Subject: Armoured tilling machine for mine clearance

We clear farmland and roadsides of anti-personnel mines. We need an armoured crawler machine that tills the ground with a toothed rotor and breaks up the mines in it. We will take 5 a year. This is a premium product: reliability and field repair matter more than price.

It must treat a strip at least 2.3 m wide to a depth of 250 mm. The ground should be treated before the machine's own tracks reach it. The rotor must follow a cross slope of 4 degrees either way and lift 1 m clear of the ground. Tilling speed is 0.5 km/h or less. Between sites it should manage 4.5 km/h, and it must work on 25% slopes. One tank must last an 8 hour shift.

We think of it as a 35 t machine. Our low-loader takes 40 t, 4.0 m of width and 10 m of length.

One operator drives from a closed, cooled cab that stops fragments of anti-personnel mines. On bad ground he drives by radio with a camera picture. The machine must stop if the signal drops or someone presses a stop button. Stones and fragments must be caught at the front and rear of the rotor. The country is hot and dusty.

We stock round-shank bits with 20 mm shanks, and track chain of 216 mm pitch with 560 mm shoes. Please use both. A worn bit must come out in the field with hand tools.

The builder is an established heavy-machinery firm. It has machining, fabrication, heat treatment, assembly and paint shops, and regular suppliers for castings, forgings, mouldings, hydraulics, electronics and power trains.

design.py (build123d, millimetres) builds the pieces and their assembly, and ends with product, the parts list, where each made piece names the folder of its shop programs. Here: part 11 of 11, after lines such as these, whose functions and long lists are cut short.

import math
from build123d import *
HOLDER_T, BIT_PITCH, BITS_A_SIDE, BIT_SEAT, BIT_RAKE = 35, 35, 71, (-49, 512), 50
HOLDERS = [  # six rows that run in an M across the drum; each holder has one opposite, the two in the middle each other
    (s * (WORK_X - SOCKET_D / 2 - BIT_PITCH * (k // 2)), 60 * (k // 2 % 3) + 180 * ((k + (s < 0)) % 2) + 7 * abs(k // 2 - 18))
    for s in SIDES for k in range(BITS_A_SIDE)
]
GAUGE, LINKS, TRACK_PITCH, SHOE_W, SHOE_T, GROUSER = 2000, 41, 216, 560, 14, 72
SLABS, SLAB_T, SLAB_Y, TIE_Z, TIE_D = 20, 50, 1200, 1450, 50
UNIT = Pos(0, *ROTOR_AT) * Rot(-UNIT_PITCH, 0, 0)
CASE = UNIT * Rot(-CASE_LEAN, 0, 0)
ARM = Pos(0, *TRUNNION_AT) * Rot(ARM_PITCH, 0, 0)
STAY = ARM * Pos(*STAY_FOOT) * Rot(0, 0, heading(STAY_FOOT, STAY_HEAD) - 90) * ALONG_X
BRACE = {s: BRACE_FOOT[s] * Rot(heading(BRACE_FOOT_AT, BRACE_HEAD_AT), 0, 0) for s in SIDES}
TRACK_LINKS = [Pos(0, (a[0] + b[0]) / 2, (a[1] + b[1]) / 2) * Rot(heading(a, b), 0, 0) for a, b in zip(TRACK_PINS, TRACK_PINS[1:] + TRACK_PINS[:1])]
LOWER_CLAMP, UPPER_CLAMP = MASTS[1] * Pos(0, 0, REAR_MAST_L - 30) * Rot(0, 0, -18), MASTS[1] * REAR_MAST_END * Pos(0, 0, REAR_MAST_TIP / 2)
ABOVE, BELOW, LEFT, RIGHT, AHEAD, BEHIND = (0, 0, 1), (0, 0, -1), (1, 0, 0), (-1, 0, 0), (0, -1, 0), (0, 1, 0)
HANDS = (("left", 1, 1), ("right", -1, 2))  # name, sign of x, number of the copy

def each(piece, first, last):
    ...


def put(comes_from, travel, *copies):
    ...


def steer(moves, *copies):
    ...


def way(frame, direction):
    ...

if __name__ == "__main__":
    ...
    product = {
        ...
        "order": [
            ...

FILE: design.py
            *[put(way(link, BELOW), 30, f"Track shoe-{k + 1}", f"Track shoe-{LINKS + k + 1}") for k, link in enumerate(TRACK_LINKS)],
            *[put(way(link, BELOW), 75, *each("Shoe bolt", 4 * k + 1, 4 * k + 4)) for k, link in enumerate(2 * TRACK_LINKS)],
            {"group": "counterweight", "steps": [
                {"put": ["Weight mounting plate-1"]},
                put(ABOVE, 50, "Weight side-1"),
                put(ABOVE, 1250, "Weight side-2"),
                put(ABOVE, 600, "Weight floor-1"),
                put(ABOVE, 600, "Weight wall-1", "Weight wall-2"),
                put(ABOVE, 700, "Weight upper rib-1", "Weight upper rib-2"),
                *[put((s, 0, 0), 200, f"Rear bracket {part}-{k}") for n, s, k in HANDS for part in ("skin", "cheek")],
                put(LEFT, 100, "Weight lower rib-1"),
                put(RIGHT, 150, "Weight lower rib-2"),
            ]},
            put(BEHIND, 250, "@counterweight"),
            put(BEHIND, 110, *each("Bolt M24x80", 17, 28)),
            *[put(ABOVE, 650, slab) for slab in each("Weight slab", 1, SLABS)],
            put(BEHIND, 1250, "Weight tie bar-1"),
            put(ABOVE, 750, "Small keeper-11", "Small keeper-12"),
            steer([(AHEAD, 70), (ABOVE, 2300)], "Bolt M20x45-30"),
            put(BEHIND, 70, "Bolt M20x45-31"),
            put(ABOVE, 400, *each("Nut M24", 1, 4)),
            put(AHEAD, 120, "Bolt M24x100-5", "Bolt M24x100-6"),
            put(BEHIND, 120, "Bolt M24x100-7", "Bolt M24x100-8"),
            put(LEFT, 100, "Trunnion ball-1", "Trunnion outer ring-1"),
            put(RIGHT, 100, "Trunnion ball-2", "Trunnion outer ring-2"),
            put(ABOVE, 50, "Small keeper-13"),
            put(ABOVE, 750, "Small keeper-14"),
            put(LEFT, 70, "Bolt M20x45-32"),
            put(RIGHT, 70, "Bolt M20x45-33"),
            {"group": "left push arm", "steps": [
                {"put": ["Arm front box-1"]},
                put(ABOVE, 300, "Arm diaphragm-1"),
                put(LEFT, 200, "Arm joint plate-1"),
                put(LEFT, 300, "Arm rear box-1"),
                put(LEFT, 300, "Arm diaphragm-3"),
                put(ABOVE, 300, "Arm eye-1"),
                put(LEFT, 250, "Trunnion block-1"),
                put(ABOVE, 200, "Arm step-1"),
                put(ABOVE, 200, "Foot pad-1", "Arm step-3"),
                put(ABOVE, 200, "Lug-1", "Lug-2"),
                put(ABOVE, 400, "Lug-5"),
                put(ABOVE, 300, "Lug-6"),
                put(LEFT, 150, "Ball outer ring-3", "Ball inner ring-3"),
                put(LEFT, 150, "Circlip 105-1"),
                put(RIGHT, 300, "Circlip 105-2"),
            ]},
            steer([(way(ARM, AHEAD), 80), (LEFT, 250)], "@left push arm"),
            {"group": "right push arm", "steps": [
                {"put": ["Arm front box-2"]},
                put(ABOVE, 300, "Arm diaphragm-2"),
                put(LEFT, 200, "Arm joint plate-2"),
                put(LEFT, 200, "Arm rear box-2"),
                put(LEFT, 200, "Arm diaphragm-4"),
                put(ABOVE, 300, "Arm eye-2"),
                put(LEFT, 150, "Trunnion block-2"),
                put(ABOVE, 200, "Arm step-2"),
                put(ABOVE, 200, "Foot pad-2", "Arm step-4"),
                put(ABOVE, 200, "Lug-3", "Lug-4"),
                put(LEFT, 250, "Ball outer ring-4", "Ball inner ring-4"),
                put(LEFT, 150, "Circlip 105-3"),
                put(RIGHT, 300, "Circlip 105-4"),
            ]},
            steer([(way(ARM, AHEAD), 80), (RIGHT, 250)], "@right push arm"),
            steer([(way(ARM, BEHIND), 80), (LEFT, 250)], "Trunnion cap-1"),
            steer([(way(ARM, BEHIND), 80), (RIGHT, 250)], "Trunnion cap-2"),
            put(way(ARM, BEHIND), 130, *each("Bolt M24x100", 9, 12)),
            {"group": "brace", "steps": [
                {"put": ["Brace tube-1"]},
                put(way(BRACE[1], AHEAD), 100, "Brace plug-1"),
                put(way(BRACE[1], BEHIND), 150, "Brace nut-1"),
                put(way(BRACE[1], AHEAD), 150, "Plain eye-1"),
                put(way(BRACE[1], LEFT), 150, "Eye bush-1"),
                put(way(BRACE[1], AHEAD), 30, "Grease nipple-2"),
                {"group": "brace head 1", "steps": [
                    {"put": ["Brace screw-1"]},
                    put(way(BRACE[1], BEHIND), 150, "Ball eye-1"),
                    put(way(BRACE[1], LEFT), 150, "Ball outer ring-5", "Ball inner ring-5"),
                    put(way(BRACE[1], AHEAD), 200, "Brace lock nut-1"),
                ]},
                put(way(BRACE[1], BEHIND), 200, "@brace head 1"),
            ]},
            put(ABOVE, 1300, "@brace"),
            {"group": "tilt cylinder", "steps": [
                {"put": ["Tilt cylinder barrel-1", "Tilt cylinder rod-1"]},
                put(way(BRACE[-1], LEFT), 200, "Ball outer ring-7", "Ball inner ring-7"),
                put(way(BRACE[-1], LEFT), 200, "Eye bush-3"),
                put(way(BRACE[-1], AHEAD), 30, "Grease nipple-4"),
            ]},
            put(ABOVE, 1300, "@tilt cylinder"),
            {"group": "left lift cylinder", "steps": [
                {"put": ["Lift cylinder barrel-1", "Lift cylinder rod-1"]},
                put(LEFT, 150, "Ball outer ring-8", "Ball inner ring-8"),
            ]},
            steer([(LEFT, 180), (ABOVE, 3000)], "@left lift cylinder"),
            {"group": "right lift cylinder", "steps": [
                {"put": ["Lift cylinder barrel-2", "Lift cylinder rod-2"]},
                put(LEFT, 150, "Ball outer ring-9", "Ball inner ring-9"),
            ]},
            steer([(RIGHT, 180), (ABOVE, 3000)], "@right lift cylinder"),
            put(LEFT, 700, "Yoke cap-1", "Yoke cap-2"),
            put(LEFT, 30, "Grease nipple-5", "Grease nipple-6"),
            put(RIGHT, 700, "Yoke cap-3", "Yoke cap-4"),
            put(RIGHT, 30, "Grease nipple-7", "Grease nipple-8"),
            put(LEFT, 100, *each("Bolt M20x70", 75, 78)),
            put(RIGHT, 100, *each("Bolt M20x70", 79, 82)),
            {"group": "centre brace", "steps": [
                {"put": ["Centre brace tube-1"]},
                put(way(STAY, AHEAD), 150, "Brace plug-2"),
                put(way(STAY, BEHIND), 150, "Brace nut-2"),
                put(way(STAY, AHEAD), 150, "Plain eye-2"),
                put(way(STAY, LEFT), 150, "Eye bush-2"),
                put(way(STAY, AHEAD), 30, "Grease nipple-3"),
                {"group": "brace head 2", "steps": [
                    {"put": ["Brace screw-2"]},
                    put(way(STAY, BEHIND), 150, "Ball eye-2"),
                    put(way(ARM, ABOVE), 150, "Ball outer ring-6", "Ball inner ring-6"),
                    put(way(STAY, AHEAD), 200, "Brace lock nut-2"),
                ]},
                put(way(STAY, BEHIND), 200, "@brace head 2"),
            ]},
            put(way(STAY, BEHIND), 1300, "@centre brace"),
            {"group": "rotor unit", "steps": [
                {"put": ["Frame back-1"]},
                put(way(UNIT, AHEAD), 250, *each("Frame rib", 1, 8)),
                put(way(UNIT, AHEAD), 250, "Stay rib-1", "Stay rib-2"),
                put(way(UNIT, AHEAD), 250, "Frame chord-1", "Frame chord-2"),
                put(LEFT, 50, "Frame end-1"),
                put(RIGHT, 50, "Frame end-2"),
                put(way(UNIT, AHEAD), 150, "Frame face-1"),
                put(way(UNIT, BEHIND), 250, *each("Arm lug", 1, 4), *each("Lug", 7, 10)),
                put(way(UNIT, BEHIND), 250, *each("Fork gusset", 1, 4)),
                put(BEHIND, 250, *each("Lug", 11, 14)),
                put(BEHIND, 250, "Lug-15", "Lug-16"),
                put(ABOVE, 450, "Hood roof-1"),
                put(ABOVE, 450, *each("Hood gusset", 1, 4)),
                put(ABOVE, 400, "Hood crown-1"),
                put(ABOVE, 400, "Crown end-1", "Crown end-2"),
                put(ABOVE, 350, "Crown gusset-1", "Crown gusset-2"),
                put(ABOVE, 350, "Lifting eye-1", "Lifting eye-2"),
                put(LEFT, 650, *each("Liner rib", 1, 3)),
                put(LEFT, 500, "Front cleat-1"),
                put(RIGHT, 500, "Front cleat-2"),
                put(LEFT, 500, "Rear cleat-1"),
                put(RIGHT, 500, "Rear cleat-2"),
                put(LEFT, 3050, "Hood liner-1"),
                put(ABOVE, 350, *each("Gate hinge lug", 1, 8)),
                put(ABOVE, 250, *each("Gate cylinder lug", 1, 4)),
                put(ABOVE, 250, "Valve pad-1"),
                put(ABOVE, 400, "Valve pad-2"),
                put(ABOVE, 300, "Hose post-1"),
                put(ABOVE, 100, "Hose bulkhead-1"),
                put(ABOVE, 50, "Mast lug-1"),
                steer([(RIGHT, 55), (way(UNIT, BEHIND), 250)], "Lug bush-1", "Lug bush-3"),
                steer([(LEFT, 55), (way(UNIT, BEHIND), 250)], "Lug bush-2", "Lug bush-4"),
                {"group": "rotor", "steps": [
                    {"put": ["Drum shell-1"]},
                    put(LEFT, 200, "Drum disc-1"),
                    put(LEFT, 200, "Wrap guard-1"),
                    put(RIGHT, 200, "Drum disc-2"),
                    put(RIGHT, 200, "Wrap guard-2"),
                    *[put(way(UNIT * Rot(angle, 0, 0), ABOVE), 250, f"Bit holder-{k + 1}") for k, (x, angle) in enumerate(HOLDERS)],
                    *[put(way(UNIT * Rot(angle + BIT_RAKE, 0, 0), ABOVE), 130, f"Bit-{k + 1}") for k, (x, angle) in enumerate(HOLDERS)],
                    put(LEFT, 200, "Driven stub shaft-1"),
                    put(RIGHT, 200, "Idle stub shaft-1"),
                    put(LEFT, 90, *each("Bolt M20x60", 67, 74)),
                    put(RIGHT, 90, *each("Bolt M20x60", 75, 82)),
                ]},
                put(LEFT, 3100, "@rotor"),
                {"group": "left side plate", "steps": [
                    {"put": ["Side plate-1"]},
                    put(ABOVE, 50, "Front flange bar-1"),
                    put(ABOVE, 200, "Rear flange bar-1"),
                    put(LEFT, 150, "Foot bar-1"),
                ]},
                put(LEFT, 500, "@left side plate"),
                {"group": "right side plate", "steps": [
                    {"put": ["Side plate-2"]},
                    put(ABOVE, 100, "Front flange bar-2"),
                    put(ABOVE, 200, "Rear flange bar-2"),
                    put(RIGHT, 150, "Foot bar-2"),
                ]},
                put(RIGHT, 500, "@right side plate"),
                put(way(UNIT, ABOVE), 70, *each("Bolt M20x45", 34, 43)),
                put(way(UNIT, AHEAD), 70, *each("Bolt M20x45", 44, 49)),
                put(LEFT, 85, *each("Bolt M20x60", 83, 89)),
                put(RIGHT, 85, *each("Bolt M20x60", 90, 96)),
                {"group": "left bearing housing", "steps": [
                    {"put": ["Bearing housing-1"]},
                    put(RIGHT, 60, "Rotor face seal-1", "Rotor face seal sleeve-1"),
                ]},
                put(LEFT, 500, "@left bearing housing"),
                {"group": "right bearing housing", "steps": [
                    {"put": ["Bearing housing-2"]},
                    put(LEFT, 60, "Rotor face seal-2", "Rotor face seal sleeve-2"),
                ]},
                put(RIGHT, 550, "@right bearing housing"),
                put(LEFT, 500, "Locating ring-2"),
                put(LEFT, 500, "Rotor bearing outer ring-1", "Rotor bearing inner ring-1"),
                put(RIGHT, 500, "Rotor bearing outer ring-2", "Rotor bearing inner ring-2"),
                put(LEFT, 450, "Locating ring-1"),
                put(RIGHT, 450, "Large keeper-4"),
                put(RIGHT, 70, "Bolt M20x45-50"),
                put(RIGHT, 450, "Bearing cap-1"),
                put(RIGHT, 400, "Oil plug-27"),
                put(ABOVE, 900, "Case pad-1", "Case pad-2"),
                {"group": "drive case", "steps": [
                    {"put": ["Case back-1"]},
                    put(ABOVE, 50, "Case front wall-1"),
                    put(LEFT, 150, "Case rear wall-1"),
                    put(LEFT, 150, "Case bow-1"),
                    put(ABOVE, 350, "Case bow-2"),
                    put(ABOVE, 50, "Case lid-1"),
                    {"group": "motor on its plate", "steps": [
                        {"put": ["Motor plate-1"]},
                        put(RIGHT, 50, "Nut M24-5"),
                        {"group": "motor jack", "steps": [
                            {"put": ["Bolt M24x100-13"]},
                            put(way(UNIT, ABOVE), 110, "Nut M24-6"),
                        ]},
                        put(way(UNIT, BELOW), 150, "@motor jack"),
                        put(RIGHT, 200, "Rotor motor-1", "Rotor motor shaft-1"),
                        put(RIGHT, 60, *each("Bolt M16x40", 39, 42)),
                        steer([(RIGHT, 60), (BEHIND, 200)], "Bolt M16x40-35"),
                        steer([(RIGHT, 60), (ABOVE, 200)], "Bolt M16x40-38"),
                        steer([(RIGHT, 60), (ABOVE, 200)], "Bolt M16x40-36"),
                        steer([(RIGHT, 60), (ABOVE, 100)], "Bolt M16x40-37"),
                    ]},
                    put(RIGHT, 200, "@motor on its plate"),
                    put(RIGHT, 450, *each("Case pad", 3, 8)),
                    put(RIGHT, 450, *each("Bolt M16x80", 19, 24)),
                ]},
                put(LEFT, 900, "@drive case"),
                put(LEFT, 100, *each("Bolt M16x80", 1, 8)),
                put(RIGHT, 100, *each("Bolt M16x80", 9, 16)),
                put(LEFT, 100, "Bolt M16x80-17", "Bolt M16x80-18"),
                put(LEFT, 450, "Hub spacer-1"),
                {"group": "rotor chain wheel", "steps": [
                    {"put": ["Chain wheel hub-1"]},
                    put(LEFT, 100, "Rotor chain wheel-1"),
                    put(RIGHT, 100, "Rotor chain wheel-2"),
                ]},
                put(LEFT, 400, "@rotor chain wheel"),
                put(LEFT, 300, "Large keeper-5"),
                put(LEFT, 70, "Bolt M20x45-51"),
                {"group": "motor chain wheel", "steps": [
                    {"put": ["Chain wheel hub-2"]},
                    put(LEFT, 100, "Motor chain wheel-1"),
                    put(RIGHT, 100, "Motor chain wheel-2"),
                ]},
                put(LEFT, 400, "@motor chain wheel"),
                put(LEFT, 300, "Pulse wheel-1"),
                put(LEFT, 70, "Bolt M20x45-52"),
                {"put": ["Roller chain-1"], "in_place": "threaded"},  # closed with its connecting link
                put(ABOVE, 1050, "Lower case cover-1"),
                put(ABOVE, 450, "Upper case cover-1"),
                put(LEFT, 50, *each("Bolt M12x25", 53, 72)),
                put(LEFT, 250, "Oil plug-28"),
                put(way(UNIT, BELOW), 30, "Oil plug-29"),
                put(way(UNIT, ABOVE), 30, "Breather plug-1"),
                put(LEFT, 300, "Speed pickup-1"),
                {"group": "pickup guard", "steps": [
                    {"put": ["Pickup guard-1"]},
                    put(AHEAD, 50, "Pickup guard end-1"),
                ]},
                put(LEFT, 250, "@pickup guard"),
                put(LEFT, 40, *each("Bolt M8x20", 39, 42)),
                {"group": "tensioner", "steps": [
                    {"put": ["Case hatch-1"]},
                    put(LEFT, 150, "Chain tensioner-1"),
                    put(way(CASE, AHEAD), 45, "Bolt M10x25-49", "Bolt M10x25-50"),
                ]},
                put(way(CASE, AHEAD), 750, "@tensioner"),
                put(way(CASE, AHEAD), 45, *each("Bolt M10x25", 51, 54)),
                {"group": "left skid", "steps": [
                    {"put": ["Skid sole-1"]},
                    put(ABOVE, 400, "Skid cheek-1"),
                    put(ABOVE, 450, "Skid rim-1"),
                    put(ABOVE, 450, "Skid rib-1"),
                    put(ABOVE, 150, "Skid toe-1"),
                ]},
                put(way(UNIT, BELOW), 750, "@left skid"),
                {"group": "right skid", "steps": [
                    {"put": ["Skid sole-2"]},
                    put(ABOVE, 400, "Skid cheek-2"),
                    put(ABOVE, 450, "Skid rim-2"),
                    put(ABOVE, 450, "Skid rib-2"),
                    put(ABOVE, 150, "Skid toe-2"),
                ]},
                put(RIGHT, 450, "@right skid"),
                put(LEFT, 70, *each("Bolt M20x45", 53, 55)),
                put(RIGHT, 70, *each("Bolt M20x45", 56, 58)),
                steer([(way(UNIT, AHEAD), 70), (ABOVE, 1300)], "Bolt M20x45-59", "Bolt M20x45-65"),
                put(way(UNIT, AHEAD), 70, "Bolt M20x45-60", "Bolt M20x45-64", "Bolt M20x45-66"),
                steer([(way(UNIT, AHEAD), 250), (LEFT, 400)], "Bolt M20x45-61"),
                steer([(way(UNIT, AHEAD), 70), (LEFT, 400)], "Bolt M20x45-62"),
                steer([(way(UNIT, AHEAD), 250), (RIGHT, 400)], "Bolt M20x45-63"),
                {"group": "box guard", "steps": [
                    {"put": ["Box guard-1"]},
                    put(ABOVE, 100, "Box guard top-1"),
                ]},
                put(LEFT, 450, "@box guard"),
                put(LEFT, 50, "Bolt M12x25-73", "Bolt M12x25-74"),
                put(LEFT, 45, "Bolt M12x25-75", "Bolt M12x25-76"),
                put(LEFT, 500, "Basket bracket-1"),
                put(RIGHT, 450, "Basket bracket-2"),
                put(LEFT, 60, *each("Bolt M12x40", 53, 56)),
                put(RIGHT, 60, *each("Bolt M12x40", 57, 60)),
                put(ABOVE, 400, "Free valve-1"),
                put(ABOVE, 550, "Selector valve-1"),
                put(way(UNIT, ABOVE), 150, *each("Bolt M10x80", 67, 74)),
                {"group": "gate", "steps": [
                    {"put": ["Gate tube-1"]},
                    put(ABOVE, 100, "Gate rail-1"),
                    put(LEFT, 250, "Gate arm-1"),
                    put(RIGHT, 250, "Gate arm-2"),
                    put(BEHIND, 250, "Gate lever-1"),
                    put(BEHIND, 300, "Gate lever-2"),
                ]},
                put(ABOVE, 500, "@gate"),
                put(ABOVE, 400, "Gate washer-1", "Gate washer-2"),
                put(ABOVE, 400, "Gate cylinder barrel-1", "Gate cylinder rod-1"),
                put(ABOVE, 400, "Gate cylinder barrel-2", "Gate cylinder rod-2"),
                put(ABOVE, 400, *each("Gate washer", 3, 6)),
                put(LEFT, 700, "Gate pin-1"),
                steer([(LEFT, 100), (ABOVE, 400)], "Gate pin-2"),
                steer([(RIGHT, 20), (ABOVE, 400)], "Circlip 30-1"),
                put(RIGHT, 20, "Circlip 30-2"),
                steer([(LEFT, 100), (ABOVE, 500)], "Gate pin-3", "Gate pin-5", "Gate pin-6"),
                put(LEFT, 650, "Gate pin-4"),
                put(LEFT, 700, "Gate pin-7"),
                steer([(LEFT, 100), (ABOVE, 400)], "Gate pin-8"),
                steer([(RIGHT, 20), (ABOVE, 500)], *each("Circlip 30", 3, 5)),
                put(RIGHT, 20, "Circlip 30-6", "Circlip 30-8"),
                steer([(RIGHT, 20), (ABOVE, 400)], "Circlip 30-7"),
                put(ABOVE, 550, *each("Chain hanger", 1, 9)),
                put(way(UNIT, AHEAD), 50, *each("Bolt M12x25", 77, 94)),
                {"put": [*each("Front chain strand", 1, 63)], "in_place": "opened"},  # hooked in by its quick link
                put(BEHIND, 300, *each("Chain hanger", 10, 14)),
                put(BELOW, 650, "Chain hanger-15", "Chain hanger-16"),
                put(way(UNIT, BEHIND), 50, *each("Bolt M12x25", 95, 108)),
                {"put": [*each("Rear chain strand", 1, 49)], "in_place": "opened"},  # hooked in by its quick link
            ]},
            put(way(UNIT, AHEAD), 250, "@rotor unit"),
            put(LEFT, 350, "Arm pin-1", "Joint pin-3"),
            put(RIGHT, 350, "Arm pin-2", "Joint pin-4"),
            steer([(RIGHT, 60), (way(UNIT, BELOW), 800)], "Small keeper-15"),
            steer([(LEFT, 60), (way(UNIT, BELOW), 800)], "Small keeper-16"),
            put(RIGHT, 70, "Bolt M20x45-67"),
            put(LEFT, 70, "Bolt M20x45-68"),
            steer([(LEFT, 160), (way(UNIT, ABOVE), 2400)], "Joint pin-5"),
            steer([(RIGHT, 160), (BELOW, 900)], "Joint pin-6"),
            put(way(UNIT, ABOVE), 800, "Joint pin-7"),
            put(way(ARM, ABOVE), 800, "Joint pin-8"),
            steer([(RIGHT, 20), (ABOVE, 2400)], "Circlip 60-3"),
            steer([(LEFT, 20), (ABOVE, 2400)], "Circlip 60-4"),
            steer([(RIGHT, 20), (ABOVE, 200), (LEFT, 1200)], "Circlip 60-5"),
            steer([(LEFT, 20), (BELOW, 900)], "Circlip 60-6"),
            put(way(UNIT, BELOW), 20, "Circlip 60-7"),
            put(way(ARM, BELOW), 20, "Circlip 60-8"),
            put(way(BRACE[1], LEFT), 350, "Joint pin-9"),
            put(way(BRACE[-1], RIGHT), 350, "Joint pin-10"),
            steer([(way(BRACE[1], RIGHT), 20), (ABOVE, 2900)], "Circlip 60-9"),
            steer([(way(BRACE[-1], LEFT), 20), (ABOVE, 2900)], "Circlip 60-10"),
            put(LEFT, 850, "Hose mast-1"),
            steer([(way(UNIT, BEHIND), 60), (LEFT, 2400)], "Bolt M16x40-43", "Bolt M16x40-44"),
            put((-0.1564, 0.0775, 0.9846), 700, "Long hose clamp-1"),
            put((-0.1564, 0.0775, 0.9846), 700, "Short hose clamp-1"),
            put((-0.1564, 0.0775, 0.9846), 700, "Long hose clamp-2"),
            put(ABOVE, 1650, "Rear hose mast-1"),
            put(RIGHT, 60, "Bolt M16x40-45", "Bolt M16x40-46"),
            *[step for name, at, bolts in (("Lower", LOWER_CLAMP, ((9, 11), (12, 14))), ("Upper", UPPER_CLAMP, ((15, 16), (17, 18)))) for step in (
                put(way(at, BEHIND), 100, f"{name} bundle clamp-1"),
                put(way(at, AHEAD), 100, f"{name} bundle clamp-2"),
                put(way(at, BEHIND), 60, *each("Bolt M10x45", *bolts[0])),
                put(way(at, AHEAD), 60, *each("Bolt M10x45", *bolts[1])))],
        ],
    }
